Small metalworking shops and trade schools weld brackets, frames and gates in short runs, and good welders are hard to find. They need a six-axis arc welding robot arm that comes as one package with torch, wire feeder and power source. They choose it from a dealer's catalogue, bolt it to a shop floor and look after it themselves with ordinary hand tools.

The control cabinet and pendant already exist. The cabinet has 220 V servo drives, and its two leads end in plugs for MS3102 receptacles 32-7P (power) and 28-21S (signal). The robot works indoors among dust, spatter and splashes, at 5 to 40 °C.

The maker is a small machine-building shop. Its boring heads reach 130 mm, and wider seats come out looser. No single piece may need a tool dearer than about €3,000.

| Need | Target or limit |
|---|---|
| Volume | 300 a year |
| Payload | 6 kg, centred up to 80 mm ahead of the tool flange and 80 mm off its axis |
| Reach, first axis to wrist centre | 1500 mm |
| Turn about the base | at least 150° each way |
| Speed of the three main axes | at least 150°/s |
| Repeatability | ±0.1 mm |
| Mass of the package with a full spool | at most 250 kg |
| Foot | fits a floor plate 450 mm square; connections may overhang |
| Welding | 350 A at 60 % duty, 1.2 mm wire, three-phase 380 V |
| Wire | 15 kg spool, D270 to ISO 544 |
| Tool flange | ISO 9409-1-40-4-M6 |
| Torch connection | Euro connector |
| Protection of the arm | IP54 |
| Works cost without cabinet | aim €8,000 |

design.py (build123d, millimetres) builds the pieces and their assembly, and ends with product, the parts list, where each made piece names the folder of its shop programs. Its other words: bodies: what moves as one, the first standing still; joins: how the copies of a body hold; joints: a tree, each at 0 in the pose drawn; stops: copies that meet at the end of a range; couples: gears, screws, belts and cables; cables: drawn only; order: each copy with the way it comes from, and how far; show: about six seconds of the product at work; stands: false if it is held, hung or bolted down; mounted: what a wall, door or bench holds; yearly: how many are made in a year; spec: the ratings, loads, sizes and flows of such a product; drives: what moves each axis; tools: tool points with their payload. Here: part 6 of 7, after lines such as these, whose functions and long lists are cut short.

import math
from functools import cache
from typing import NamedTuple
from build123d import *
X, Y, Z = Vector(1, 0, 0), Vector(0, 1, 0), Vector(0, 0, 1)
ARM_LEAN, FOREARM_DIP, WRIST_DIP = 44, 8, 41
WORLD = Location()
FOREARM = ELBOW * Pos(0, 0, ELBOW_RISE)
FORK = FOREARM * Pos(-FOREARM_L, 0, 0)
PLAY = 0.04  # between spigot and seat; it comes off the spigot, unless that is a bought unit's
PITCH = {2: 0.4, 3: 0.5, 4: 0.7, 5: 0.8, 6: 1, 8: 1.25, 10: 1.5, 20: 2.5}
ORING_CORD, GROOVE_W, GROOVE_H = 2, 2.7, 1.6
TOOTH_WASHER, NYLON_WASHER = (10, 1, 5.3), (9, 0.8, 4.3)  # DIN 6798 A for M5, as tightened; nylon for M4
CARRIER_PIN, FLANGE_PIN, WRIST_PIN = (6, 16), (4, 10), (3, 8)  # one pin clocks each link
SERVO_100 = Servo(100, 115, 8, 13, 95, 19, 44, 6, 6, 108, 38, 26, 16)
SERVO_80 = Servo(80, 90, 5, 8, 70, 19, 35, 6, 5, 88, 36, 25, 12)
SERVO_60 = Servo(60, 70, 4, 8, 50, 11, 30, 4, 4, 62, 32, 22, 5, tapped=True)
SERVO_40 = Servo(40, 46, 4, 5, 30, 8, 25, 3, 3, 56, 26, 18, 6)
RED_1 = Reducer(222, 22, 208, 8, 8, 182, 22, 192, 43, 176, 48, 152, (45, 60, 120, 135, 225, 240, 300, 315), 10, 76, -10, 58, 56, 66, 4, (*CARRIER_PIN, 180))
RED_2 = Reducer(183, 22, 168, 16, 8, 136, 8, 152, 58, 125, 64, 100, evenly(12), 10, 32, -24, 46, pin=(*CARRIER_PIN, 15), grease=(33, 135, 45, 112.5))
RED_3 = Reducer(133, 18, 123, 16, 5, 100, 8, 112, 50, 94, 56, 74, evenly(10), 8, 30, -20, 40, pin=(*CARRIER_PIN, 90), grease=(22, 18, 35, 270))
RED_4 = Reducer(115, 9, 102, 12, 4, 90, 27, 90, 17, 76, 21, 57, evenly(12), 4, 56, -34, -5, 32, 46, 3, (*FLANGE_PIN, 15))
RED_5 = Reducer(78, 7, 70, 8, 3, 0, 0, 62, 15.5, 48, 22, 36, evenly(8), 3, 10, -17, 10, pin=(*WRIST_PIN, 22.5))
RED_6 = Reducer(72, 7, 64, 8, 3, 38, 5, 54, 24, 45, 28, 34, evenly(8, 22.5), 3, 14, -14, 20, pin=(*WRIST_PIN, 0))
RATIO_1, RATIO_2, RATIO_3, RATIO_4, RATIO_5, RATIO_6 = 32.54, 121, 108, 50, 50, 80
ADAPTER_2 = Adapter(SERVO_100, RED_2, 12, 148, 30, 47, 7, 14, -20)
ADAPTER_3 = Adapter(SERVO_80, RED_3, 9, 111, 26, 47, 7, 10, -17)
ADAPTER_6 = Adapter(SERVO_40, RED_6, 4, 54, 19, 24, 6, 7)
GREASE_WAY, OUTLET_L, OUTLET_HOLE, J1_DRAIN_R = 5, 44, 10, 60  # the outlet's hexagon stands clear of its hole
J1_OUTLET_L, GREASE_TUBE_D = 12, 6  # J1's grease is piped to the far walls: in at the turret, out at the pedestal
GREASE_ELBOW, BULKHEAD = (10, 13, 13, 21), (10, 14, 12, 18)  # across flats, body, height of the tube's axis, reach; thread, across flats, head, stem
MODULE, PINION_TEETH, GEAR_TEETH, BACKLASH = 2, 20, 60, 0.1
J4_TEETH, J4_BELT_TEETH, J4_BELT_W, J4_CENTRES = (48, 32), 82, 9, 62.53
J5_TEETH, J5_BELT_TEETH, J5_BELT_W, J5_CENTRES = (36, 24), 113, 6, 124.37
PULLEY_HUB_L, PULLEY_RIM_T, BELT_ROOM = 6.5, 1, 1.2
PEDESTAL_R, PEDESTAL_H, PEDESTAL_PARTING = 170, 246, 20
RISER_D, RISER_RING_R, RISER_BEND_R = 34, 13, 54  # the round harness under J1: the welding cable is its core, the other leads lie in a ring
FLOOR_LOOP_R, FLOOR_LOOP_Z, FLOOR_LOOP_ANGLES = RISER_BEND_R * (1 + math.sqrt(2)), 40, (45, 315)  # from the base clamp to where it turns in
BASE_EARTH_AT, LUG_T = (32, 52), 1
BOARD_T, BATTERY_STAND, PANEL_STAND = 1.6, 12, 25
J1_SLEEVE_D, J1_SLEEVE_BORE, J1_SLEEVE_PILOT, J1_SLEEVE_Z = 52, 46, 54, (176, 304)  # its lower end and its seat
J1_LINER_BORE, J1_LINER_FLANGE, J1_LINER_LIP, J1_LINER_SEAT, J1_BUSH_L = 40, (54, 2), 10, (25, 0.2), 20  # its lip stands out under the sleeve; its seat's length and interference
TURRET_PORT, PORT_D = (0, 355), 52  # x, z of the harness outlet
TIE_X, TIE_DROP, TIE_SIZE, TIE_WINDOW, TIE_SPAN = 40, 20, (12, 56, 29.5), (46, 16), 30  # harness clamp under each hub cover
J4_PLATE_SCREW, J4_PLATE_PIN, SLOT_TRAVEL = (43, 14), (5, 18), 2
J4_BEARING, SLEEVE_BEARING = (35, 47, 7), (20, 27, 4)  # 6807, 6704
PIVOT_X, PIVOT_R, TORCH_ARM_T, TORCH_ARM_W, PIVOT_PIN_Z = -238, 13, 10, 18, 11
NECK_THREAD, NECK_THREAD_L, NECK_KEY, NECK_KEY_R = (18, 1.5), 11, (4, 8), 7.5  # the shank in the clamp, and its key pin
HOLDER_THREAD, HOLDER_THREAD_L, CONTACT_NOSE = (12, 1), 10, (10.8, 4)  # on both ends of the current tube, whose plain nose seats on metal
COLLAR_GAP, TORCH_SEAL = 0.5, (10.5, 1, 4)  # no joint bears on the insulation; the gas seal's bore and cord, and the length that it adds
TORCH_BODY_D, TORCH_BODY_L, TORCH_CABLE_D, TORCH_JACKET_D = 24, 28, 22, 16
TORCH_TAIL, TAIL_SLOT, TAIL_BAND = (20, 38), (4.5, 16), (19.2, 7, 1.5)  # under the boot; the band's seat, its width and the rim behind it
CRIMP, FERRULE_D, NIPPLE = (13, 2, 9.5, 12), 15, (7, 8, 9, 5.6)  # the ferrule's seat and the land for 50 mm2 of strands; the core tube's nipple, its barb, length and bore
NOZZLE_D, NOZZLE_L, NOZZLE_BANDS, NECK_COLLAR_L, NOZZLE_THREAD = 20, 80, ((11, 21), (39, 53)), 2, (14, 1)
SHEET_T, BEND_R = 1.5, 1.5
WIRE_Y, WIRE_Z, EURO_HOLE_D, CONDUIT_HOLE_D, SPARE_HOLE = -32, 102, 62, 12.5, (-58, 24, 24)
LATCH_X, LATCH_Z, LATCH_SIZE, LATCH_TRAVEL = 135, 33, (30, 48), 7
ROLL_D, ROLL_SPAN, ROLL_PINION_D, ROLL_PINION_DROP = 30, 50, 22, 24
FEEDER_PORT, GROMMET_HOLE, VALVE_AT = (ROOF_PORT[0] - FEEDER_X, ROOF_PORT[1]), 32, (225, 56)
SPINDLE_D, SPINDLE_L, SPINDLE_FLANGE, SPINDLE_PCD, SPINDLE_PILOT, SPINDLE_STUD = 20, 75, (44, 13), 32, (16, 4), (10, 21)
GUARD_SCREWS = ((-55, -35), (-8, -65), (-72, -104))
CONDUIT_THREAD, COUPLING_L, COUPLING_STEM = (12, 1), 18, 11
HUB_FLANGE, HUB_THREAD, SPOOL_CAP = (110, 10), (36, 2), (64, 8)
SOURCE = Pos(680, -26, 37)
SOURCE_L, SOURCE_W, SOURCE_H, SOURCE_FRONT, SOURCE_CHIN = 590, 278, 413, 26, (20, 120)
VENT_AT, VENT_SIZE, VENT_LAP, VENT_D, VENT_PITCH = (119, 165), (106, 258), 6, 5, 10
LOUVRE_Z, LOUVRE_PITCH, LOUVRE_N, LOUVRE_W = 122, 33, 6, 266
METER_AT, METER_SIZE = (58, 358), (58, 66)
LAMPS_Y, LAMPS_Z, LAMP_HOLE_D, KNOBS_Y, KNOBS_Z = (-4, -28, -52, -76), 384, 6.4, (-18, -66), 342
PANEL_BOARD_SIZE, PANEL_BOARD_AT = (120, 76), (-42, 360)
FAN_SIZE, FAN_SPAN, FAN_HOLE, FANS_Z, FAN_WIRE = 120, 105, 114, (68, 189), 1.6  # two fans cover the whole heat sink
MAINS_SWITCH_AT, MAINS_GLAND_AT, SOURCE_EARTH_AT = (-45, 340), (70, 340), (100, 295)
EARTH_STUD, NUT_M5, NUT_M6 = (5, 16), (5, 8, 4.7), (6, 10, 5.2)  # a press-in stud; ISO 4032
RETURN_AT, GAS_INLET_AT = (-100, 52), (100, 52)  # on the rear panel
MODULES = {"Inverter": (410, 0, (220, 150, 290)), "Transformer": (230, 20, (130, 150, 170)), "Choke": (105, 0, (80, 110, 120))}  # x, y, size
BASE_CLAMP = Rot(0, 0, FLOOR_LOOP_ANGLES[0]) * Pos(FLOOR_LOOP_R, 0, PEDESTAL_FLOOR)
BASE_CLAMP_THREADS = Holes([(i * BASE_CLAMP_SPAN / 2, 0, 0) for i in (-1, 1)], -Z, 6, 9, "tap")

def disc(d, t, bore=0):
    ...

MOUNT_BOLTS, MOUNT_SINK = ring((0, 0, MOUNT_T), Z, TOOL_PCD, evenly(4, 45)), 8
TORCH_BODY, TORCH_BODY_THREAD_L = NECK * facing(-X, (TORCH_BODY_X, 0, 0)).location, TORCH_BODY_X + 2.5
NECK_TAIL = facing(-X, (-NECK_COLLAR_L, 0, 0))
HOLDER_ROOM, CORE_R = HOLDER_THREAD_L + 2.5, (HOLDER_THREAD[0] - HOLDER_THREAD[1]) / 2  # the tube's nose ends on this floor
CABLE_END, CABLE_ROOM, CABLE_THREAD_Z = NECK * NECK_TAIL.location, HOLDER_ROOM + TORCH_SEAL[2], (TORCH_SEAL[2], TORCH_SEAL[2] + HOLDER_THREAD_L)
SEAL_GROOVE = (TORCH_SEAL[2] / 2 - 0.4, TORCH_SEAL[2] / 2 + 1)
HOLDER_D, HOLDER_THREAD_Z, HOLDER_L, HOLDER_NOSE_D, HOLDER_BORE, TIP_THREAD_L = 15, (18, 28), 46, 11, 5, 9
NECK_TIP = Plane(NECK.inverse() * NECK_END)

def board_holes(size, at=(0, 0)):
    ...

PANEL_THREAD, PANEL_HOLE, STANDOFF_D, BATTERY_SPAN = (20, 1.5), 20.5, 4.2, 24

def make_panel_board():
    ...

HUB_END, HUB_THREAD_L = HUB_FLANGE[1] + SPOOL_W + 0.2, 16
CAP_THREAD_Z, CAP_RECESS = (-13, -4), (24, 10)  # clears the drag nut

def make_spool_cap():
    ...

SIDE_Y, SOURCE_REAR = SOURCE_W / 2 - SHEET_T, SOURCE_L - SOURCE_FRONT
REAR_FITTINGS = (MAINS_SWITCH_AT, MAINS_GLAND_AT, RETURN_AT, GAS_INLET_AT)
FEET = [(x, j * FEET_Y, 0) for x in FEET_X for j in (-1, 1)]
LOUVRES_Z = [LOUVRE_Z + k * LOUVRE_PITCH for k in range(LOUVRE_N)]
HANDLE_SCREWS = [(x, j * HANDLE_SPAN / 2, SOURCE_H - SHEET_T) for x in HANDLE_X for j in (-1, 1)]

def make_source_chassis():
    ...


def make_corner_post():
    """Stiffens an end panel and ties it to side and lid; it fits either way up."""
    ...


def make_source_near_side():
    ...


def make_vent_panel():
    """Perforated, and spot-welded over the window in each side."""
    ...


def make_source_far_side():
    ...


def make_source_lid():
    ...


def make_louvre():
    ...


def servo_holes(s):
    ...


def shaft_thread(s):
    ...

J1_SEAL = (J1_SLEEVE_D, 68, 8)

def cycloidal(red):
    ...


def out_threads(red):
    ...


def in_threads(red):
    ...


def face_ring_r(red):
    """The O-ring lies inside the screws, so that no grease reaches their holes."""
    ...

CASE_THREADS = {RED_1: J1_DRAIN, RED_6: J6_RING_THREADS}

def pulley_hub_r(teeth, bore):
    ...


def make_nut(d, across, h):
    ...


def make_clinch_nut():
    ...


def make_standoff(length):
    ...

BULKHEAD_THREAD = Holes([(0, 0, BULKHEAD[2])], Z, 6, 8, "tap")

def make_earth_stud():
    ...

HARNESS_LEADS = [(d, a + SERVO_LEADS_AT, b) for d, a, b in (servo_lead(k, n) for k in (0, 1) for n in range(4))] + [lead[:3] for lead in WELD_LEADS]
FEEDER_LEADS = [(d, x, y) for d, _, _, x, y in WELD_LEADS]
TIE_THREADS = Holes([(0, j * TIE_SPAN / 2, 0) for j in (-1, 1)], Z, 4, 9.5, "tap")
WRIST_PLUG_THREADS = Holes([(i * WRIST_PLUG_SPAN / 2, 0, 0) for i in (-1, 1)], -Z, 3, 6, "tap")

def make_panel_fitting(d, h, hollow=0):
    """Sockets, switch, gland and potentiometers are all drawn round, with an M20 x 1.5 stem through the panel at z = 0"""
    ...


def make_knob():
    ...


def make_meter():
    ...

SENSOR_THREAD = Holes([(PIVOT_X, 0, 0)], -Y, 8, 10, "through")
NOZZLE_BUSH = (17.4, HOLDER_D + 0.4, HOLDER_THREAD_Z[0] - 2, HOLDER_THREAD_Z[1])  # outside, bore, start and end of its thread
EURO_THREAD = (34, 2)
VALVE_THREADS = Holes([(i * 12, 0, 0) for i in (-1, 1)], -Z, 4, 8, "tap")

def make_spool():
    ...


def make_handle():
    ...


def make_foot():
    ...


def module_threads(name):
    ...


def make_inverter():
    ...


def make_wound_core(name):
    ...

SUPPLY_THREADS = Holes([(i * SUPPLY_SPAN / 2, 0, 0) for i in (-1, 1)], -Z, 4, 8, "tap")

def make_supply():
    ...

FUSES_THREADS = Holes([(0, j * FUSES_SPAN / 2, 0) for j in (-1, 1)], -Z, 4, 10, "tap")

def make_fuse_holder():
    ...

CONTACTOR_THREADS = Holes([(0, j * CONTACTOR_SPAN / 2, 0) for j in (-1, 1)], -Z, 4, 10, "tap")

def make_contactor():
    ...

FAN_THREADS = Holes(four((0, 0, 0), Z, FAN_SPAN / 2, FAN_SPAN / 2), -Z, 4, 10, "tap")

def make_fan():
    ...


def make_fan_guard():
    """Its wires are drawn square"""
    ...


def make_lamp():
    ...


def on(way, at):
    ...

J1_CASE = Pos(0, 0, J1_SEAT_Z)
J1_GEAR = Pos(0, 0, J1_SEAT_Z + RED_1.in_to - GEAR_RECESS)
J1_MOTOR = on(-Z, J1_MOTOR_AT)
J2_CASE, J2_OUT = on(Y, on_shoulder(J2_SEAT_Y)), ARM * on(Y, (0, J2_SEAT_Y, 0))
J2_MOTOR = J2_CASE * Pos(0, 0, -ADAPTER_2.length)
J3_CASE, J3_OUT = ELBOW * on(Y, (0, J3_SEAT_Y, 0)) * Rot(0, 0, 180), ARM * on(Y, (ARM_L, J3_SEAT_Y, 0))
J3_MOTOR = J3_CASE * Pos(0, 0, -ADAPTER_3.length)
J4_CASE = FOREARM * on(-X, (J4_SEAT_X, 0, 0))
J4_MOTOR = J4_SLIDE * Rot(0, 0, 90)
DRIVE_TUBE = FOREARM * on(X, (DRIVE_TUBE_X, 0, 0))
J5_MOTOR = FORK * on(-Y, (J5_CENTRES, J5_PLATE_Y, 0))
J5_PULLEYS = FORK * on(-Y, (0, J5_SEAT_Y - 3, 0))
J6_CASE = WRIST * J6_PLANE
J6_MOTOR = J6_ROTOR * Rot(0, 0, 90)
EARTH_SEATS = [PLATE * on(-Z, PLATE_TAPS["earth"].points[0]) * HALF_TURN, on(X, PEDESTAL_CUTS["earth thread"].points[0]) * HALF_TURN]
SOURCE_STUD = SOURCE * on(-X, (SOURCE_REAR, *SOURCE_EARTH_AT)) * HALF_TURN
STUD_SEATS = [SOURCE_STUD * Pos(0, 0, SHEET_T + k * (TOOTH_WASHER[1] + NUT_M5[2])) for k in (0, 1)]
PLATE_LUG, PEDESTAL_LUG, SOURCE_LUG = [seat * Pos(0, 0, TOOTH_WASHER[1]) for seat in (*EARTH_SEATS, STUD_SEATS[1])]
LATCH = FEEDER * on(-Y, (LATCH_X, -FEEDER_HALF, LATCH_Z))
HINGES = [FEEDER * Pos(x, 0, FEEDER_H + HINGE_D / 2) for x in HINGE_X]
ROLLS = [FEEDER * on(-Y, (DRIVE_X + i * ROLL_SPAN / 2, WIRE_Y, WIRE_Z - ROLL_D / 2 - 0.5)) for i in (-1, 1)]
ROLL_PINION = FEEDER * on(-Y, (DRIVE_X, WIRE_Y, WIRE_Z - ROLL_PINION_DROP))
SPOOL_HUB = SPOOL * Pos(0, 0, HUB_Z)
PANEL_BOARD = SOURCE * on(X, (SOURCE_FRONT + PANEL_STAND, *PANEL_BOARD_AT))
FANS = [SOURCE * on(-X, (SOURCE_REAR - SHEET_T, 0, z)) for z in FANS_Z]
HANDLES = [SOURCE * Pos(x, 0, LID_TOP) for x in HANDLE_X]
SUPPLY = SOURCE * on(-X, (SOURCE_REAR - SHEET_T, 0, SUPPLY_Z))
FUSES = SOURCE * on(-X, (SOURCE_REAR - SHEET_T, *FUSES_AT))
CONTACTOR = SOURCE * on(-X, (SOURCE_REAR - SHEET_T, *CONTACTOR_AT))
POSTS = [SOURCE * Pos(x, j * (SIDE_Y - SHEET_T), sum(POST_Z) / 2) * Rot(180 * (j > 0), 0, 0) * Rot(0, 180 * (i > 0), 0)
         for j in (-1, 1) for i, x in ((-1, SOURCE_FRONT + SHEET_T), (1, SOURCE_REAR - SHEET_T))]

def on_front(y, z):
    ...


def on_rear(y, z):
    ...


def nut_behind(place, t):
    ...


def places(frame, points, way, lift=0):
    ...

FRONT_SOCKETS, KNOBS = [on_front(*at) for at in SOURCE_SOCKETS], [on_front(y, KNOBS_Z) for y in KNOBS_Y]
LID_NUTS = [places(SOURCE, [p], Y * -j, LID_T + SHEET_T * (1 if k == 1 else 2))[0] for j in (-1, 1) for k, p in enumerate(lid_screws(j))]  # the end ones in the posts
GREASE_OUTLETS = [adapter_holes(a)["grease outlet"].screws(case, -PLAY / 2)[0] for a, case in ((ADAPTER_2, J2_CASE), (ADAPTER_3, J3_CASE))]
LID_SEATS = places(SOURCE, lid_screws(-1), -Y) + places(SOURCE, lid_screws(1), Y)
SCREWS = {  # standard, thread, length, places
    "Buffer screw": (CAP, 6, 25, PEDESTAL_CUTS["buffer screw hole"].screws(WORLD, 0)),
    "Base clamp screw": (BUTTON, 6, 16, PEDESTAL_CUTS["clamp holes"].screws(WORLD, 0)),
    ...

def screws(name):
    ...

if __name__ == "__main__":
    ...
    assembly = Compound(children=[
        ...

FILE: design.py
        SPOOL_HUB * Pos(0, 0, HUB_FLANGE[1]) * make_spool(),  # Wire spool-1
        SPOOL_HUB * Pos(0, 0, HUB_END) * make_spool_cap(),  # Spool cap-1
        *screws("Bracket screw"),  # Bracket screw
        *screws("Spindle screw"),  # Spindle screw
        *screws("Guard screw"),  # Guard screw
        SOURCE * make_source_chassis(),  # Source chassis-1
        *[place * make_corner_post() for place in POSTS],  # Corner post
        SOURCE * make_source_near_side(),  # Source near side-1
        SOURCE * make_source_far_side(),  # Source far side-1
        *[SOURCE * on(Y * j, (VENT_AT[0], j * SIDE_Y, VENT_AT[1])) * make_vent_panel() for j in (-1, 1)],  # Vent panel
        SOURCE * make_source_lid(),  # Source lid-1
        *[SOURCE * Pos(SOURCE_FRONT, 0, z) * make_louvre() for z in LOUVRES_Z],  # Louvre
        *[place * make_handle() for place in HANDLES],  # Handle
        *[place * make_nut(*NUT_M6) for place in places(SOURCE, HANDLE_SCREWS, -Z)],  # Handle nut
        *[SOURCE * Pos(p) * make_foot() for p in FEET],  # Foot
        *[SOURCE * Pos(x, y, 2 * SHEET_T) * make_nut(8, 13, 6.8) for x, y, _ in FEET],  # Foot nut
        *[place * make_clinch_nut() for place in LID_NUTS],  # Clinch nut
        SOURCE * Pos(*MODULES["Inverter"][:2], 2 * SHEET_T) * make_inverter(),  # Inverter-1
        SOURCE * Pos(*MODULES["Transformer"][:2], 2 * SHEET_T) * make_wound_core("Transformer"),  # Transformer-1
        SOURCE * Pos(*MODULES["Choke"][:2], 2 * SHEET_T) * make_wound_core("Choke"),  # Choke-1
        *[place * make_fan() for place in FANS],  # Fan
        *[on_rear(0, z) * make_fan_guard() for z in FANS_Z],  # Fan guard
        SUPPLY * make_supply(),  # Control supply-1
        FUSES * make_fuse_holder(),  # Fuse holder-1
        CONTACTOR * make_contactor(),  # Contactor-1
        SOURCE_STUD * make_earth_stud(),  # Earth stud-1
        *[place * make_nut(*NUT_M5) for place in (STUD_SEATS[0] * Pos(0, 0, TOOTH_WASHER[1]), SOURCE_LUG * Pos(0, 0, LUG_T))],  # Earth nut
        *[place * disc(*TOOTH_WASHER) for place in LID_SEATS],  # Lid washer
        on_front(*METER_AT) * make_meter(),  # Meter-1
        *[on_front(y, LAMPS_Z) * make_lamp() for y in LAMPS_Y],  # Lamp
        *[place * make_panel_fitting(28, 4, 6) for place in KNOBS],  # Potentiometer
        *[place * make_knob() for place in KNOBS],  # Knob
        on_rear(*RETURN_AT) * make_panel_fitting(30, 16),  # Return socket-1
        on_rear(*GAS_INLET_AT) * make_panel_fitting(26, 22, 4),  # Gas inlet-1
        on_rear(*MAINS_SWITCH_AT) * make_panel_fitting(48, 26),  # Mains switch-1
        on_rear(*MAINS_GLAND_AT) * make_panel_fitting(26, 24, 13),  # Mains gland-1
        *[nut_behind(place, SHEET_T) * make_nut(PANEL_THREAD[0], 24, 5) for place in (*KNOBS, *FRONT_SOCKETS, *[on_rear(*at) for at in REAR_FITTINGS])],  # Panel nut
        *[SOURCE * on(X, (SOURCE_FRONT, *p)) * make_standoff(PANEL_STAND) for p in board_holes(PANEL_BOARD_SIZE, PANEL_BOARD_AT)],  # Panel board standoff
        PANEL_BOARD * make_panel_board(),  # Panel board-1
        *screws("Module screw"),  # Module screw
        *screws("Fan screw"),  # Fan screw
        *screws("Supply screw"),  # Supply screw
        *screws("Fuse holder screw"),  # Fuse holder screw
        *screws("Contactor screw"),  # Contactor screw
        *screws("Panel board screw"),  # Panel board screw
        *screws("Handle screw"),  # Handle screw
        *screws("Lid screw"),  # Lid screw
    ])


# ---------------------------------------------------------------- bill of pieces
GREEN, BLACK = "#62dc1e paint", "#1c1c1e paint"
IRON, DUCTILE, A356, ALUMINIUM, SHEET, STEEL, GEAR_STEEL = "cast iron", "ductile iron", "aluminium A356", "aluminium 6061-T6", "steel DC01", "steel C45", "case-hardening steel 16MnCr5"
ACETAL, RUBBER, MILD = "acetal (POM)", "rubber NBR", "mild steel S235"
COPIES = {"Current socket": 2, "Control socket": 2, "Gas coupling": 2, "Earth lug": 3, "Earth washer": 4, "Earth nut": 2, "Harness clamp": 2, "Base socket nut": 3, "Battery board standoff": 4, "Hub grommet": 2,
          "Arm grease nipple": 2, "Grease outlet": 2, "Carrier pin": 3, "Forearm pin": 3, "Wrist pin": 2, "J4 plate pin": 2, "Set screw": 5, "Side cover": 2, "Fixed hinge leaf": 2, "Door hinge leaf": 2,
          "Feed roll": 2, "Louvre": LOUVRE_N, "Handle": 2, "Foot": 4, "Foot nut": 4, "Clinch nut": 6, "Hinge nut": 8, "Lamp": 4, "Potentiometer": 2, "Knob": 2, "Panel nut": 9, "Panel board standoff": 4,
          "Feeder bush": 4, "Feeder washer": 4, "Drive nut": 4, "Corner post": 4, "Conduit coupling": 2, "Coupling nut": 2, "Guard washer": len(GUARD_SCREWS), "Vent panel": 2, "Lid washer": len(LID_SEATS),
          "Grease elbow": 2, "Grease bulkhead": 2, "Mount washer": len(MOUNT_BOLTS), "Fan": len(FANS), "Fan guard": len(FANS), "Handle nut": len(HANDLE_SCREWS),
          **{name: len(entry[3]) for name, entry in SCREWS.items()}}
MADE = {
    "Pedestal": (IRON, GREEN), "Connector plate": (MILD, GREEN), "Plate gasket": (RUBBER, "black rubber"), "Battery board": ("FR4", "green plastic"),
    "Turret": (DUCTILE, GREEN), "Turret cover": (A356, GREEN), "Cover gasket": (RUBBER, "black rubber"), "Shoulder cap": (A356, GREEN),
    "Centre gear": (GEAR_STEEL, "bright steel"), "Pinion": (GEAR_STEEL, "bright steel"), "Pinion plate": (MILD, "blackened steel"), "J1 sleeve": (STEEL, "blackened steel"),
    "J2 adapter": (ALUMINIUM, "aluminium"), "J3 adapter": (ALUMINIUM, "aluminium"), "J6 adapter": (ALUMINIUM, "black anodised aluminium"),
    "Lower arm": (A356, GREEN), "Shoulder hub cover": ("aluminium 5052-H32", GREEN), "Elbow hub cover": ("aluminium 5052-H32", GREEN),
    "Elbow housing": (A356, GREEN), "Elbow cap": (A356, GREEN), "Rear cover": (A356, GREEN),
    "J4 motor plate": (MILD, "zinc steel"), "Drive tube": (STEEL, "blackened steel"), "J4 hub": (ALUMINIUM, GREEN), "J4 sleeve": (STEEL, "blackened steel"),
    "Forearm tube": (A356, GREEN), "Fork": (A356, GREEN), "Side cover": (A356, GREEN), "J5 motor plate": (MILD, "zinc steel"), "Trunnion": (STEEL, "blackened steel"),
    "Wrist body": (A356, GREEN), "Wrist cover": ("aluminium 5052-H32", GREEN), "Tool flange": (STEEL, GREEN),
    "Torch mount": ("phenolic laminate", "#e6e6e0 plastic"), "Torch arm": (ALUMINIUM, "aluminium"),
    "Cable end": ("copper", "copper"), "Torch body": ("phenolic laminate", "#f0c050 plastic"), "Tip holder": ("brass C360", "brass"),
    "Insulator": (ACETAL, "black plastic"), "Feeder tray": (SHEET, GREEN), "Feeder back": (SHEET, GREEN), "Feeder door": (SHEET, GREEN), "Drive bracket": (SHEET, GREEN),
    "Spool bracket": (MILD, GREEN), "Guard disc": ("acrylic", "clear"), "Guard band": ("acrylic", "clear"), "Spindle": (STEEL, "zinc steel"), "Friction washer": ("cork", "cork"),
    "Spool hub": (ACETAL, "black plastic"), "Spool cap": (ACETAL, "black plastic"), "Drag spring": ("spring steel", "blackened steel"),
    "Source chassis": (SHEET, BLACK), "Source near side": (SHEET, GREEN), "Source far side": (SHEET, GREEN), "Source lid": (SHEET, BLACK), "Louvre": (SHEET, BLACK), "Panel board": ("FR4", "green plastic"),
    "Corner post": (SHEET, BLACK), "Vent panel": (SHEET, GREEN), "J1 buffer": (MILD, GREEN), "Conduit bracket": (MILD, BLACK),
    "J1 liner": (ACETAL, "white plastic"), "J4 bearing plate": (ALUMINIUM, "aluminium"), "Drive guard": ("ABS", "grey plastic"), "Coil cup": ("ABS", "grey plastic"), "Coil hub": ("ABS", "grey plastic"),
    "J4 hatch": ("aluminium 5052-H32", GREEN),
}


def thread(d, pitch, a, b, male=False):
    """A thread along z from a to b."""
    return {"male": male, "d": d, "pitch": pitch, "from": [0, 0, a], "to": [0, 0, b]}


def bought(name, material, finish, grams, threads=(), **more):
    return {"bought": name, "material": material, "finish": finish, "grams": grams, **({"threads": list(threads)} if threads else {}), **more}


def servo_pieces(joint, s, rating, grams):
    name = f"AC servo motor {s.side} flange, 220 V {rating}, with 24 V spring brake and 17-bit absolute encoder" + ", shaft seal" * (joint == "J1") + ", flange holes tapped" * s.tapped
    return {f"{joint} motor": bought(name, "aluminium", BLACK, round(0.55 * grams), servo_holes(s).threads() if s.tapped else ()),
            f"{joint} rotor": bought(name, "steel", "bright steel", round(0.23 * grams), shaft_thread(s).threads()),
            f"{joint} brake": bought(name, "steel", "blackened steel", round(0.18 * grams)), f"{joint} encoder": bought(name, "plastic", "#b02020 plastic", round(0.04 * grams))}


def reducer_pieces(joint, red, name, grams, finish="blackened steel"):
    pieces = {f"{joint} reducer case": bought(name, "alloy steel", finish, grams[0], CASE_THREADS[red].threads() if red in CASE_THREADS else ()),
              f"{joint} reducer output": bought(name, "bearing steel", "bright steel", grams[1], out_threads(red).threads()),
              f"{joint} reducer input": bought(name, "alloy steel", "bright steel", grams[2], in_threads(red).threads() if red.bore else ())}
    if cycloidal(red):
        for place, r in (("case", red.pilot_d / 2 - GROOVE_H + ORING_CORD / 2), ("output", face_ring_r(red))):
            pieces[f"{joint} {place} O-ring"] = bought(f"O-ring NBR {2 * r - ORING_CORD:.0f} x {ORING_CORD}", RUBBER, "black rubber", round(r / 40, 1))
    return pieces


def seal_piece(bore, d, w):
    return bought(f"radial lip seal NBR {bore} x {d} x {w}", RUBBER, "black rubber", round(d * w / 30))


def pulley_piece(teeth, bore, width, kind):
    hole = {"male": False, "d": 4, "pitch": PITCH[4], "from": [pulley_hub_r(teeth, bore), 0, PULLEY_HUB_L / 2], "to": [bore / 2 + 0.5, 0, PULLEY_HUB_L / 2]}
    return bought(f"{kind} timing pulley HTD 3M, {teeth} teeth, {width} mm belt, bore {bore}", "aluminium", "aluminium", round(0.8 * teeth), [hole])


def grommet_piece(hole, leads=()):
    return bought(f"{f'split membrane grommet for {len(leads)} leads in' if leads else 'rubber grommet for'} a {hole} mm hole", RUBBER, "black rubber", round(hole / 5))


def nipple_piece(d):
    return bought(f"grease nipple M{d} x {PITCH[d]}", "steel", "zinc steel", d / 2, [thread(d, PITCH[d], 0, -5.5, True)])


def pin_piece(pin):
    return {"bought": "ISO2338 {}x{}".format(*pin)}


def diamond_piece(d, length):
    return bought(f"diamond locating pin {d} x {length}, hardened, shank p6, head {d - PLAY:.2f}", "bearing steel", "bright steel", round(d * d * length / 190, 1))


STEM = [thread(*PANEL_THREAD, 0, -14, True)]
PANEL_NUT = bought("lock nut M20 x 1.5", "brass", "nickel", 6, [thread(*PANEL_THREAD, 0, 5)])
SERRATED = bought("serrated lock washer DIN 6798 A, M5", "spring steel", "zinc steel", 0.3)
SWAN_NECK, NOZZLE = "robot swan neck 30 degrees, 350 A at 60 % duty, current tube insulated from its keyed outer tube", "gas nozzle 20 x 80 with insulating bush, M14 x 1"
SLEEVE_BALLS = "ball bearing 6704-ZZ, 20 x 27 x 4"
TUBE_THREADS = [{**thread(*HOLDER_THREAD, 0, 0, True), "from": list(end.offset(start).origin), "to": list(end.offset(floor - CONTACT_NOSE[1]).origin)}
                for end, start, floor in ((NECK_TIP.offset(NECK_COLLAR_L), 0, HOLDER_ROOM), (NECK_TAIL, SEAL_GROOVE[1], CABLE_ROOM))]
WIRE_DRIVE, HINGE, LATCH_NAME = "four-roll wire drive with 48 V 115 W motor, gearbox, insulated drive plate and Euro socket, 1 to 25 m/min", "butt hinge 74 x 40, countersunk for M5", "spring-loaded flush slide latch 30 x 48, snap-in"
KNOB, J4_BALLS, J5_BALLS = "panel potentiometer 10 k with knob, M20 mounting", "ball bearing 6807-2RS C3, 35 x 47 x 7", "ball bearing 6812-2RS, 60 x 78 x 10"
BOUGHT = {
    **servo_pieces("J1", SERVO_100, "1.5 kW 4.77 N m", 5800), **servo_pieces("J2", SERVO_100, "1.5 kW 4.77 N m", 5800), **servo_pieces("J3", SERVO_80, "750 W 2.39 N m", 3000),
    **servo_pieces("J4", SERVO_60, "200 W 0.64 N m", 1300), **servo_pieces("J5", SERVO_40, "100 W 0.32 N m", 600), **servo_pieces("J6", SERVO_40, "100 W 0.32 N m", 600),
    **reducer_pieces("J1", RED_1, "hollow cycloidal reducer 50C with main bearings and seal, 32.54 to 1, 490 N m", (4800, 8200, 1000)),
    **reducer_pieces("J2", RED_2, "cycloidal reducer 60N with main bearings, seal and input gear, 121 to 1, 600 N m", (4100, 4500, 300)),
    **reducer_pieces("J3", RED_3, "cycloidal reducer 25N with main bearings, seal and input gear, 108 to 1, 245 N m", (1700, 1900, 200)),
    **reducer_pieces("J4", RED_4, "strain wave reducer, hollow unit 25 with crossed roller bearing, 50 to 1, 39 N m", (1150, 480, 370)),
    **reducer_pieces("J5", RED_5, "strain wave reducer, flat shaft-input unit 17 with crossed roller bearing, 50 to 1, 16 N m", (265, 240, 15)),
    **reducer_pieces("J6", RED_6, "strain wave reducer, unit 14 with crossed roller bearing, 80 to 1, 7.8 N m", (245, 250, 25), GREEN),
    "J1 lip seal": seal_piece(*J1_SEAL), **{f"J{k} lip seal": seal_piece(a.reducer.in_d, a.seal_d, a.seal_w) for k, a in ((2, ADAPTER_2), (3, ADAPTER_3), (6, ADAPTER_6))},
    "J4 large pulley": pulley_piece(J4_TEETH[0], J4_BEARING[0], J4_BELT_W, "flangeless"), "J4 small pulley": pulley_piece(J4_TEETH[1], SERVO_60.shaft_d, J4_BELT_W, "flanged"),
    "J5 large pulley": pulley_piece(J5_TEETH[0], RED_5.in_d, J5_BELT_W, "flangeless"), "J5 small pulley": pulley_piece(J5_TEETH[1], SERVO_40.shaft_d, J5_BELT_W, "flanged"),
    "J4 belt": bought("timing belt HTD 3M, 9 wide, endless, 246 long", "rubber", "black rubber", 5, flexible=True), "J5 belt": bought("timing belt HTD 3M, 6 wide, endless, 339 long", "rubber", "black rubber", 5, flexible=True),
    "J4 bearing outer ring": bought(J4_BALLS, "bearing steel", "bright steel", 18), "J4 bearing inner ring": bought(J4_BALLS, "bearing steel", "bright steel", 11),
    "J5 bearing outer ring": bought(J5_BALLS, "bearing steel", "bright steel", 64), "J5 bearing inner ring": bought(J5_BALLS, "bearing steel", "bright steel", 40),
    "Sleeve bearing outer ring": bought(SLEEVE_BALLS, "bearing steel", "bright steel", 3.5), "Sleeve bearing inner ring": bought(SLEEVE_BALLS, "bearing steel", "bright steel", 2.4),
    "Set screw": {"bought": "ISO4026 M4x5"}, "Feeder washer": {"bought": "ISO7089 M6"}, "Mount washer": {"bought": "ISO7089 M6"}, "Handle nut": {"bought": "ISO4032 M6"}, "Earth nut": {"bought": "ISO4032 M5"}, "Drive nut": {"bought": "CLINCH M5"},
    "Foot nut": {"bought": "ISO4032 M8"}, "Clinch nut": {"bought": "CLINCH M5"}, "Hinge nut": {"bought": "CLINCH M5"},
    "Battery board standoff": {"bought": f"STANDOFF M3x{BATTERY_STAND}"}, "Panel board standoff": {"bought": f"STANDOFF M3x{PANEL_STAND}"},
    "Carrier pin": diamond_piece(*CARRIER_PIN), "Forearm pin": diamond_piece(*FLANGE_PIN), "Wrist pin": diamond_piece(*WRIST_PIN), "J4 plate pin": pin_piece(J4_PLATE_PIN), "Neck key": pin_piece(NECK_KEY),
    "Earth stud": {"bought": "STUD M{}x{}".format(*EARTH_STUD)}, "Earth washer": SERRATED, "Lid washer": SERRATED, "Guard washer": {"bought": "NYLON M4"},
    "Drag nut": {"bought": f"ISO7040 M{SPINDLE_STUD[0]}"}, "Coupling nut": {"bought": "ISO4035 M{}x{}".format(*CONDUIT_THREAD)},
    "Flange pin": {"bought": "ISO2338 6x12"}, "Pivot pin": {"bought": "ISO2338 4x16"}, "Spool pin": bought("grooved pin ISO 8740, 8 x 24", "steel", "bright steel", 9),
    "Feeder bush": bought("insulating shoulder bush M6", "PA6", "white plastic", 0.4), "Earth lug": bought("crimp ring terminal M5 for 4 to 6 mm2", "copper", "nickel", 2),
    "Harness clamp": bought("split flat cable clamp {} x {}, rubber lined".format(*TIE_WINDOW), "PA6", "black plastic", 14, TIE_THREADS.threads()),
    "Base clamp": bought(f"split block clamp for a {RISER_D} mm harness, rubber lined", "PA6", "black plastic", 30, BASE_CLAMP_THREADS.threads()),
    "Harness bush": bought(f"slit rubber clamping bush for a {RISER_D} mm harness in a {J1_LINER_BORE} mm bore", RUBBER, "black rubber", 10),
    "J6 connector": bought("keyed wire-to-flat-cable connector with strain reliefs, 12 ways, 250 V 3 A", "PA6", "black plastic", 8),
    "Wrist connector": bought("keyed panel connector with its plug, 24 pins, 250 V 5 A", "PA6", "black plastic", 22, WRIST_PLUG_THREADS.threads()),
    "Conduit coupling": bought("insulating quick coupling for 8 mm wire conduit, M12 x 1", "PA6-GF30", "black plastic", 7, [thread(*CONDUIT_THREAD, 0, -COUPLING_STEM, True)]),
    "Drag washer": bought("large washer ISO 7093 M10", "steel", "zinc steel", 12),
    "Grease outlet": bought(f"grease relief valve M6 x 1 on a {OUTLET_L} mm extension", "steel", "zinc steel", 13, [thread(6, 1, 0, -6, True)]),
    "J1 grease outlet": bought("grease relief valve M6 x 1", "steel", "zinc steel", 5, [thread(6, 1, 0, -6, True)]),
    "Grease elbow": bought(f"swivelling push-in grease elbow M6 x 1 for {GREASE_TUBE_D} mm tube, 150 bar", "brass", "nickel", 16, [thread(6, 1, 0, -5, True)]),
    "Grease bulkhead": bought(f"push-in grease bulkhead M{BULKHEAD[0]} for {GREASE_TUBE_D} mm tube, port M6 x 1, 150 bar", "brass", "nickel", 20,
                              [thread(BULKHEAD[0], PITCH[BULKHEAD[0]], 0, 7 - BULKHEAD[3], True), *BULKHEAD_THREAD.threads()]),
    "J1 sleeve O-ring": bought(f"O-ring NBR {J1_SLEEVE_PILOT - 2 * ORING_CORD} x {ORING_CORD}", RUBBER, "black rubber", 0.6),
    "J1 motor O-ring": bought(f"O-ring NBR {SERVO_100.pilot_d - 2 * ORING_CORD} x {ORING_CORD}", RUBBER, "black rubber", 1.2),
    "Turret grease nipple": nipple_piece(6), "Arm grease nipple": nipple_piece(8), "Breather": bought("breather stub M6", "steel", "blackened steel", 6, [thread(6, 1, 0, -5, True)]),
    "Turret grommet": grommet_piece(PORT_D, HARNESS_LEADS), "Hub grommet": grommet_piece(PORT_D), "Feeder grommet": grommet_piece(GROMMET_HOLE, FEEDER_LEADS), "Spare grommet": grommet_piece(SPARE_HOLE[2]),
    "Elbow grommet": grommet_piece(PORT_D, HARNESS_LEADS),
    "Power socket": bought("circular connector MS3102 32-7P, 7 pins of 23 A and 28 of 13 A, 500 V", "aluminium", "grey paint", 120),
    "Harness socket": bought("circular connector MS3102 28-21S, 37 sockets, 13 A", "aluminium", "grey paint", 90),
    "Current socket": bought("insulated welding socket 50-70 with its cable plug, 400 A", "brass", "black plastic", 150, STEM), "Return socket": bought("insulated welding socket 50-70, 400 A", "brass", "black plastic", 80, STEM),
    "Control socket": bought("circular connector GX20 with its cable plug, 15 pins, 5 A", "zinc", "black plastic", 50, STEM),
    "Gas coupling": bought("bulkhead quick coupling for gas with its hose plug", "brass", "black plastic", 90, STEM), "Gas inlet": bought("bulkhead quick coupling for gas", "brass", "brass", 60, STEM),
    "Base socket nut": PANEL_NUT, "Panel nut": PANEL_NUT,
    "Encoder battery": bought("primary lithium cell ER14505 3.6 V", "steel", "#5030a0 plastic", 19), "Cell holder": bought("battery holder for one AA cell, with contacts and leads", "PP", "black plastic", 7),
    "Shock sensor": bought("torch shock sensor, 24 V break contact", "aluminium", "aluminium", 420, SENSOR_THREAD._replace(points=[(PIVOT_X, 0, 0)]).threads()),
    "Torch neck": bought(SWAN_NECK, "brass", "brass", 95, [{**thread(*NECK_THREAD, 0, 0, True), "to": [NECK_THREAD_L, 0, 0]}]), "Neck insulation": bought(SWAN_NECK, "PTFE", "#d8c080 plastic", 19),
    "Current tube": bought(SWAN_NECK, "copper", "copper", 150, TUBE_THREADS),
    "Torch boot": bought(f"rubber sleeve {TORCH_CABLE_D} x {TORCH_TAIL[1]} for the torch cable's end", "rubber", "black rubber", 4),
    "Torch O-ring": bought("O-ring FKM {} x {}".format(*TORCH_SEAL), "rubber FKM", "black rubber", 0.1),
    "Ferrule": bought(f"copper crimp ferrule {FERRULE_D} x {CRIMP[0]} for a 50 mm2 coaxial torch cable", "copper", "copper", 9),
    "Band clamp": bought(f"stepless low-profile band clamp {TORCH_TAIL[0]} x {TAIL_BAND[1]}", "stainless steel 304", "bright steel", 1.5, flexible=True),
    "Nozzle": bought(NOZZLE, "brass", "brass", 62), "Nozzle bush": bought(NOZZLE, "phenolic laminate", "#604020 plastic", 3, [thread(*NOZZLE_THREAD, *NOZZLE_BUSH[2:])]),
    "Contact tip": bought("contact tip M6 for 1.2 mm wire, 7 across flats", "copper", "copper", 14, [thread(6, 1, 0, 1 - TIP_THREAD_L, True)]),
    "Wire drive": bought(WIRE_DRIVE, "aluminium", "dark grey paint", 2300, [{"male": True, "d": EURO_THREAD[0], "pitch": EURO_THREAD[1], "from": [4, WIRE_Y, WIRE_Z], "to": [18, WIRE_Y, WIRE_Z]}]), "Feed roll": bought(WIRE_DRIVE, "steel", "bright steel", 90),
    "Roll pinion": bought(WIRE_DRIVE, "steel", "bright steel", 20),
    "Euro plug": bought("Euro torch plug with union nut", "brass", "#3c3c40 plastic", 140, [thread(*EURO_THREAD, 0, -12)]), "Gas valve": bought("solenoid gas valve 24 V 5 W", "brass", "brass", 160, VALVE_THREADS.threads()),
    "Fixed hinge leaf": bought(HINGE, "mild steel", GREEN, 60), "Door hinge leaf": bought(HINGE, "mild steel", GREEN, 45),
    "Latch housing": bought(LATCH_NAME, "PA6", "#4a4a4e plastic", 9), "Latch slide": bought(LATCH_NAME, "PA6", "#3c3c40 plastic", 7),
    "Wire spool": bought("spool D270 of 1.2 mm welding wire, 15 kg", "PS", "#202022 plastic", 15000),
    "Handle": bought("bridge handle, 160 centres, counterbored for M6", "PA6-GF30", "black plastic", 150), "Foot": bought("rubber block foot 44 x 48 x 37 with M8 stud", "rubber", "black rubber", 100, [thread(8, 1.25, 0, 14, True)]),
    "Inverter": bought("IGBT welding inverter module on its heat sink, 380 V 14 kVA, with thermal cut-out, wire-feed controller and robot interface", "aluminium", "aluminium", 10000, module_threads("Inverter").threads()),
    "Transformer": bought("welding transformer with output rectifier, 20 kHz 350 A", "copper", "copper", 7500, module_threads("Transformer").threads()), "Choke": bought("output choke 350 A", "copper", "copper", 4000, module_threads("Choke").threads()),
    "Control supply": bought("enclosed switch-mode power supply 380 V in, isolated 12 V and 24 V DC out, 100 W, fused", "aluminium", "aluminium", 480, SUPPLY_THREADS.threads()),
    "Fuse holder": bought("finger-safe 3-pole fuse holder with three fuses 10 x 38, 25 A gG", "PA6", "grey plastic", 190, FUSES_THREADS.threads()),
    "Contactor": bought("3-pole contactor 400 V 32 A, coil 24 V DC 6 W, with mirror contact", "PA6", "grey plastic", 530, CONTACTOR_THREADS.threads()),
    "Fan": bought("axial fan 120 x 38, 24 V 18 W, 260 m3/h, 140 Pa", "PBT-GF30", "black plastic", 330, FAN_THREADS.threads()), "Fan guard": bought("wire finger guard for a 120 mm fan", "steel", "chrome", 35),
    "Meter": bought("twin digital panel meter 12 V, snap-in", "ABS", "#4a4450 plastic", 60),
    "Lamp": bought("snap-in panel LED 5 mm, green, 2 V 20 mA", "PA6", "green plastic", 0.5), "Potentiometer": bought(KNOB, "PA6", "black plastic", 18, STEM), "Knob": bought(KNOB, "PA6", "black plastic", 10),
    "Mains switch": bought("rotary mains switch 3-pole 400 V 32 A, M20 mounting", "PA6", "red plastic", 120, STEM), "Mains gland": bought("cable gland M20 x 1.5", "PA6", "black plastic", 12, STEM),
    **{name: {"bought": f"{standard} M{d}x{length}", "finish": "zinc steel" if name == "Lid screw" else "blackened steel"} for name, (standard, d, length, _) in SCREWS.items()},
}
PIECES = {**{name: {"folder": name.lower().replace(" ", "_"), "material": material, "finish": finish} for name, (material, finish) in MADE.items()}, **BOUGHT}
PIECES["Spool hub"]["threads"] = [thread(*HUB_THREAD, HUB_END, HUB_END - HUB_THREAD_L)]
PIECES["Torch body"]["threads"] = [thread(*NECK_THREAD, 0, TORCH_BODY_THREAD_L)]
PIECES["Tip holder"]["threads"] = [thread(*HOLDER_THREAD, COLLAR_GAP, HOLDER_THREAD_L)]
PIECES["Cable end"]["threads"] = [thread(*HOLDER_THREAD, *CABLE_THREAD_Z)]
PIECES["Spool cap"]["threads"] = [thread(*HUB_THREAD, *CAP_THREAD_Z, True)]


def every(*names):
    """All copies of these pieces; a name with a number is one copy."""
    return [copy for name in names for copy in ([name] if name not in PIECES else [f"{name}-{k + 1}" for k in range(COPIES.get(name, 1))])]


def some(name, first, last):
    return every(name)[first - 1:last]


def point(frame, p=(0, 0, 0)):
    return [round(v, 3) for v in (frame * Pos(Vector(p))).position]


def heading(frame, v=Z):
    return [round(c, 6) for c in ((frame * Pos(Vector(v))).position - frame.position).normalized()]


# ---------------------------------------------------------------- what moves
def motor(joint):
    return f"{joint} motor", f"{joint} brake", f"{joint} encoder"


def cartridge(joint):
    """What stands still of a coaxial drive."""
    return (*motor(joint), f"{joint} adapter", f"{joint} lip seal", f"{joint} reducer case", f"{joint} motor screw", f"{joint} case screw")


NECK_PARTS = ("Torch neck", "Neck insulation", "Current tube")
BODIES = {
    "base": every("Pedestal"),
    "turret": every("Turret", "J1 reducer output", "J1 output O-ring", "J1 carrier screw", "Carrier pin-1", "J1 sleeve", "J1 sleeve O-ring", "J1 sleeve screw", *motor("J1"), "J1 motor screw", "J1 motor O-ring", "J1 liner", "Harness bush",
                    "Grease elbow-1", "Grease bulkhead-1", "Turret grease nipple", "Turret vent screw", "Cover gasket", "Turret cover", "Turret cover screw", "Turret grommet",
                    *cartridge("J2"), "J2 case O-ring", "Grease outlet-1", "Shoulder cap", "Shoulder cap screw", "Spool bracket", "Bracket screw", "Guard disc", "Guard band", "Guard washer", "Guard screw",
                    "Conduit bracket", "Conduit coupling-1", "Coupling nut-1", "Spindle", "Spindle screw", "Friction washer", "Drag spring", "Drag washer", "Drag nut"),
    "lower arm": every("Lower arm", *(f"J{k} {part}" for k in (2, 3) for part in ("reducer output", "output O-ring", "carrier screw")), "Shoulder hub cover", "Elbow hub cover", "Hub cover screw", "Hub grommet", "Arm grease nipple",
                       *some("Carrier pin", 2, 3), "Harness clamp", "Harness clamp screw"),
    "elbow": every("Elbow housing", *cartridge("J3"), "J3 case O-ring", "Elbow cap", "Elbow cap screw", "Rear cover", "Rear cover screw", "Breather", "Elbow grommet", *motor("J4"), "J4 motor screw", "J4 motor plate", "J4 plate screw",
                   "J4 plate pin", "J4 hatch", "Hatch screw", "J4 bearing plate", "J4 slide screw", "Drive guard", "Drive guard screw", "Grease outlet-2", "Wrist connector", "Wrist connector screw",
                   "J4 bearing outer ring", "J4 belt", "J4 reducer case", "J4 case screw", "Insulator", "Feeder tray", "Feeder back", "Drive bracket", "Feeder screw", "Fixed hinge leaf", "Wire drive", "Wire drive screw", "Euro plug",
                   "Gas valve", "Valve screw", "Feeder grommet", "Spare grommet", "Conduit coupling-2", "Coupling nut-2", "Feeder bush", "Feeder washer", "Drive nut", *some("Hinge screw", 1, 4), *some("Hinge nut", 1, 4)),

    "forearm": every("Forearm tube", "J4 reducer output", "J4 hub", "J4 output screw", "J4 sleeve", "Tube screw", "Fork", "Fork screw", "Side cover", "Side cover screw", *motor("J5"), "J5 motor plate", "J5 motor screw", "J5 plate screw",
                     "J5 belt", "J5 reducer case", "J5 case screw", "J5 bearing outer ring", "J4 sleeve screw", "Sleeve bearing inner ring", "Forearm pin", "Coil cup", "J6 connector", "Coil screw"),
    "wrist": every("Wrist body", "J5 reducer output", "J5 output screw", "Trunnion", "Trunnion screw", "J5 bearing inner ring", "Wrist cover", "Wrist cover screw", "Wrist pin-1", *cartridge("J6"), "J6 ring screw",
                   "Coil hub", "Coil hub screw"),
    "tool": every("Tool flange", "J6 reducer output", "Tool flange screw", "Wrist pin-2", "Flange pin", "Torch mount", "Mount screw", "Shock sensor", "Sensor screw", "Pivot pin", "Pivot screw", "Torch arm", "Clamp screw",
                  "Mount washer", "Neck key", *NECK_PARTS, "Torch body", "Set screw-5", "Cable end", "Torch O-ring", "Ferrule", "Band clamp", "Torch boot", "Tip holder", "Contact tip", "Nozzle", "Nozzle bush"),
    "J1 input": every("J1 reducer input", "Centre gear", "Centre gear screw"), "J1 rotor": every("J1 rotor", "Pinion", "Pinion plate", "Pinion screw"),
    **{f"J{k} rotor": every(f"J{k} rotor", f"J{k} reducer input", f"J{k} input screw") for k in (2, 3, 6)},
    "J4 input": every("J4 reducer input", "Drive tube", "Drive tube screw", "J4 bearing inner ring", "Sleeve bearing outer ring", "J4 large pulley", "Set screw-1"), "J4 rotor": every("J4 rotor", "J4 small pulley", "Set screw-2"),
    "J5 input": every("J5 reducer input", "J5 large pulley", "Set screw-3"), "J5 rotor": every("J5 rotor", "J5 small pulley", "Set screw-4"),
    "spool": every("Spool hub", "Spool pin", "Wire spool", "Spool cap"), "latch": every("Latch slide"),
    "door": every("Feeder door", "Door hinge leaf", "Latch housing", *some("Hinge screw", 5, 8), *some("Hinge nut", 5, 8)),
    "roll pinion": ["Roll pinion-1"], "front roll": ["Feed roll-1"], "rear roll": ["Feed roll-2"], "current knob": ["Knob-1"], "voltage knob": ["Knob-2"],
}


def hinge(name, on_body, moves, frame, axis=Z, **more):
    return {"name": name, "type": "hinge", "on": on_body, "moves": moves, "at": point(frame), "axis": heading(frame, axis), **more}


J3_DOWN = ARM_LEAN + FOREARM_DIP  # from the forearm's zero, square to the lower arm
JOINTS = [
    hinge("J1", "base", "turret", J1_CASE, range=[-165, 165]), hinge("J2", "turret", "lower arm", J2_CASE, range=[-135 - ARM_LEAN, 75 - ARM_LEAN]),
    hinge("J3", "lower arm", "elbow", J3_CASE, range=[J3_DOWN - 83, J3_DOWN + 170]), hinge("J4", "elbow", "forearm", J4_CASE, range=[-180, 180]),
    hinge("J5", "forearm", "wrist", FORK, Y, range=[WRIST_DIP - 130, WRIST_DIP + 130]), hinge("J6", "wrist", "tool", J6_CASE, range=[-360, 360]),
    hinge("J1 input", "turret", "J1 input", J1_GEAR), hinge("J1 rotor", "turret", "J1 rotor", J1_MOTOR, -Z), hinge("J2 rotor", "turret", "J2 rotor", J2_MOTOR), hinge("J3 rotor", "elbow", "J3 rotor", J3_MOTOR),
    hinge("J4 input", "elbow", "J4 input", DRIVE_TUBE), hinge("J4 rotor", "elbow", "J4 rotor", J4_MOTOR), hinge("J5 input", "forearm", "J5 input", J5_PULLEYS), hinge("J5 rotor", "forearm", "J5 rotor", J5_MOTOR),
    hinge("J6 rotor", "wrist", "J6 rotor", J6_MOTOR),
    hinge("wire feed", "elbow", "roll pinion", ROLL_PINION), hinge("front roll", "elbow", "front roll", ROLLS[0]), hinge("rear roll", "elbow", "rear roll", ROLLS[1]), hinge("spool", "turret", "spool", SPOOL_HUB, holds_by=["Friction washer-1", "Spool hub-1"]),
    hinge("door", "elbow", "door", HINGES[0], -X, range=[0, 180], after={"latch": LATCH_TRAVEL}, holds_by="hand"),
    {"name": "latch", "type": "slide", "on": "door", "moves": "latch", "at": point(LATCH), "axis": heading(LATCH, Y), "range": [0, LATCH_TRAVEL], "holds_by": ["Latch housing-1", "Latch slide-1"]},
    *[hinge(f"{name} knob", "base", f"{name} knob", KNOBS[k], range=[-150, 150], holds_by=[f"Potentiometer-{k + 1}", f"Knob-{k + 1}"]) for k, name in enumerate(("current", "voltage"))],
]


def geared(follows, joint, ratio):
    return {"follows": follows, "drive": joint, "ratio": ratio, "between": [f"{joint} reducer input-1", f"{joint} reducer output-1"], "unit": True}


COUPLES = [
    geared("J1 input", "J1", RATIO_1 - 1), {"follows": "J1 rotor", "drive": "J1 input", "ratio": -GEAR_TEETH / PINION_TEETH, "between": ["Pinion-1", "Centre gear-1"]},
    geared("J2 rotor", "J2", RATIO_2), geared("J3 rotor", "J3", -RATIO_3), geared("J4 input", "J4", RATIO_4), geared("J5 input", "J5", RATIO_5), geared("J6 rotor", "J6", -RATIO_6),
    *[{"follows": f"{j} rotor", "drive": f"{j} input", "between": [f"{j} small pulley-1", f"{j} large pulley-1"], "belt": f"{j} belt-1"} for j in ("J4", "J5")],
    *[{"follows": f"{name} roll", "drive": "wire feed", "ratio": -ROLL_PINION_D / ROLL_D, "between": [f"Feed roll-{k + 1}", "Roll pinion-1"], "unit": True} for k, name in enumerate(("front", "rear"))],
]
DRIVES = [{"joint": j, "by": [f"{j} motor-1", f"{j} rotor-1"], "rated": rated, "peak": peak, "speed": speed, "brake": True}
          for j, rated, peak, speed in (("J1", 380, 1140, 175), ("J2", 490, 1450, 175), ("J3", 215, 610, 185), ("J4", 33, 98, 330), ("J5", 16, 34, 360), ("J6", 7.8, 23, 450))]
DRIVES.append({"joint": "wire feed", "by": ["Wire drive-1", "Roll pinion-1"], "rated": 2.2, "peak": 4.5, "speed": 2170})


def joined(names, to, how):
    return [[copy, to, how] for copy in every(*names)]


JOINS = [  # glue: retaining compound on bearing rings, thread locker on the torch body's set screw, solvent cement on the guard; weld: MIG stitches on the feeder, spot welds on louvres, posts and vent panels
    ["Sleeve bearing outer ring-1", "Drive tube-1", "glue"], ["Sleeve bearing inner ring-1", "J4 sleeve-1", "glue"], ["J1 lip seal-1", "J1 reducer case-1", "press"],
    ["Carrier pin-1", "Turret-1", "press"], *joined(some("Carrier pin", 2, 3), "Lower arm-1", "press"), *joined(["J4 plate pin"], "Elbow housing-1", "press"),
    *[[pin, seat, "press"] for pin, seat in zip(every("Forearm pin", "Wrist pin"), ("J4 hub-1", "J4 hub-1", "Fork-1", "Wrist body-1", "Tool flange-1"))],
    *[[f"J{k} lip seal-1", f"J{k} adapter-1", "press"] for k in (2, 3, 6)],
    ["J4 bearing outer ring-1", "J4 bearing plate-1", "glue"], ["J4 bearing inner ring-1", "Drive tube-1", "press"], ["J5 bearing outer ring-1", "Fork-1", "glue"], ["J5 bearing inner ring-1", "Trunnion-1", "press"],
    ["Flange pin-1", "Tool flange-1", "press"], ["Pivot pin-1", "Shock sensor-1", "press"], ["Spool pin-1", "Spool hub-1", "press"],
    ["Turret grommet-1", "Turret-1", "press"], ["Elbow grommet-1", "Elbow housing-1", "press"], ["Feeder grommet-1", "Feeder tray-1", "press"],
    ["Torch neck-1", "Torch arm-1", "clamp"], ["Neck key-1", "Torch arm-1", "press"], ["Ferrule-1", "Cable end-1", "crimp"], ["Band clamp-1", "Torch body-1", "crimp"], ["Torch boot-1", "Torch body-1", "press"],
    ["Set screw-5", "Torch body-1", "glue"], ["J1 liner-1", "J1 sleeve-1", "press"], ["Harness bush-1", "J1 liner-1", "press"],
    *joined(["Feeder back", "Drive bracket"], "Feeder tray-1", "weld"), *joined(["Drive nut"], "Drive bracket-1", "press"), *joined(some("Hinge nut", 1, 4), "Feeder back-1", "press"), *joined(some("Hinge nut", 5, 8), "Feeder door-1", "press"), ["Latch housing-1", "Feeder door-1", "snap"],
    ["Guard band-1", "Guard disc-1", "glue"], ["Encoder battery-1", "Cell holder-1", "snap"], *joined(["Battery board standoff"], "Connector plate-1", "press"),
    *joined(["Louvre", "Corner post"], "Source chassis-1", "weld"), *joined(["Panel board standoff", "Earth stud"], "Source chassis-1", "press"), *joined(["Lamp", "Meter"], "Source chassis-1", "snap"),
    ["Vent panel-1", "Source near side-1", "weld"], ["Vent panel-2", "Source far side-1", "weld"],
    *[[nut, seat, "press"] for nut, seat in zip(every("Clinch nut"), ("Corner post-1", "Source near side-1", "Corner post-2", "Corner post-3", "Source far side-1", "Corner post-4"))],
]


# ---------------------------------------------------------------- order of assembly
def put(names, frame=None, way=Z, travel=0):
    step = {"put": every(*([names] if isinstance(names, str) else names))}
    return {**step, "from": heading(frame, way), "travel": travel} if travel else step


def screw(*names, travel=0):
    """A step for each of these screws and each way that they go in."""
    steps = []
    for name in names:
        ways = {}
        for copy, place in zip(every(name), SCREWS[name][3]):
            ways.setdefault(tuple(round(c, 4) + 0.0 for c in heading(place)), []).append(copy)
        steps += [{"put": copies, "from": list(way), "travel": travel or SCREWS[name][2] + 2} for way, copies in ways.items()]
    return steps


def flange_screws(name):
    """Screws beside the forearm tube are laid in from above and below, then driven along it."""
    sides = {1: [], -1: []}
    for copy, place in zip(every(name), SCREWS[name][3]):
        sides[1 if (FOREARM.inverse() * place).position.Z > 0 else -1].append(copy)
    return [{"put": copies, "path": [moved(SCREWS[name][3][0], Z, SCREWS[name][2] + 2), moved(FOREARM, Z, 70 * side)]} for side, copies in sides.items()]


def moved(frame, way, length):
    return [length * c for c in heading(frame, way)]


def group(name, *steps):
    return {"group": name, "steps": list(steps)}


def servo(joint):
    return [*motor(joint), f"{joint} rotor"]


def reducer(joint):
    return [f"{joint} reducer {part}" for part in ("case", "output", "input")]


def stretched(name):
    return {"put": every(name), "in_place": "opened"}  # an O-ring is stretched over its spigot, and a band is closed in its groove


def laid_on(name):
    return {"put": every(name), "in_place": "wound"}  # with the motor slid in, the belt is hooked over the small pulley and slid onto the flangeless large one


def pinned(name, *pins):
    """Pins are pressed into a piece on the bench, so that no bearing takes the force."""
    return group(f"pinned {name}", put(name), *pins)


def coaxial_drive(joint, case, *seals_or_screws):
    return group(f"{joint} drive", put(f"{joint} adapter"), put(f"{joint} lip seal", case, Z, 30), put(servo(joint), case, -Z, 60), *screw(f"{joint} motor screw"),
                 group(f"{joint} gearing", put(reducer(joint)), *seals_or_screws), put(f"@{joint} gearing", case, Z, 60), *screw(f"{joint} input screw"))


def o_rings(joint, case):
    return stretched(f"{joint} case O-ring"), put(f"{joint} output O-ring", case, Z, 20)


def earth_lug(k, seat):
    return put(f"Earth washer-{k}", seat, Z, 10), put(f"Earth lug-{k}", seat, Z, 10), put(f"Earth screw-{k}", seat, Z, 10)


def from_above(name, gap):
    """Lowered into the power source, then set against its rear panel."""
    return {"put": every(name), "path": [moved(SOURCE, -X, gap), moved(SOURCE, Z, SOURCE_H)]}


def set_screw_in(k, pulley):
    return put(f"Set screw-{k}", pulley, X, 70)


ORDER = [
    group("pedestal", put("Pedestal"), {"put": every("Base clamp"), "path": [moved(BASE_CLAMP, -X, FLOOR_LOOP_R), moved(WORLD, Z, PEDESTAL_H)]}, *screw("Base clamp screw")), put("@pedestal"),
    put("J1 buffer", WORLD, Z, 60), *screw("Buffer screw"), *earth_lug(2, EARTH_SEATS[1]), put("Grease bulkhead-2", WORLD, Y, 20), put("J1 grease outlet", WORLD, Y, 10),
    group("J1 gearing", put(reducer("J1")), *o_rings("J1", J1_CASE), put("J1 lip seal", WORLD, -Z, 12), put("Centre gear", WORLD, Z, 10), *screw("Centre gear screw"),
          put("Grease elbow-2", WORLD, -Z, 10)),
    put("@J1 gearing", WORLD, Z, 80), *screw("J1 case screw"),
    pinned("Turret", put("Carrier pin-1", WORLD, -Z, 20)), put("@pinned Turret", WORLD, Z, 60),
    *screw("J1 carrier screw"), group("sealed sleeve", put("J1 sleeve"), stretched("J1 sleeve O-ring")), put("@sealed sleeve", WORLD, Z, 240), *screw("J1 sleeve screw"),
    put("J1 liner", WORLD, Z, 250), put("Harness bush", WORLD, Z, 25),
    put("Grease elbow-1", WORLD, Z, 10), put("Grease bulkhead-1", WORLD, Y, 20), put("Turret grease nipple", WORLD, Y, 10), *screw("Turret vent screw"), put("Turret grommet", WORLD, Y, 15), put("J1 motor O-ring", WORLD, Z, 160),
    group("J1 drive", put(servo("J1")), put("Pinion", WORLD, -Z, 50), put("Pinion plate", WORLD, -Z, 10), *screw("Pinion screw")), put("@J1 drive", WORLD, Z, 160), *screw("J1 motor screw"),
    coaxial_drive("J2", J2_CASE, *o_rings("J2", J2_CASE)), put("@J2 drive", WORLD, Y, 260), *screw("J2 case screw"), put("Grease outlet-1", GREASE_OUTLETS[0], Z, 50),
    pinned("Lower arm", put(some("Carrier pin", 2, 3), WORLD, -Y, 40)), put("@pinned Lower arm", WORLD, Y, 40), *screw("J2 carrier screw"),
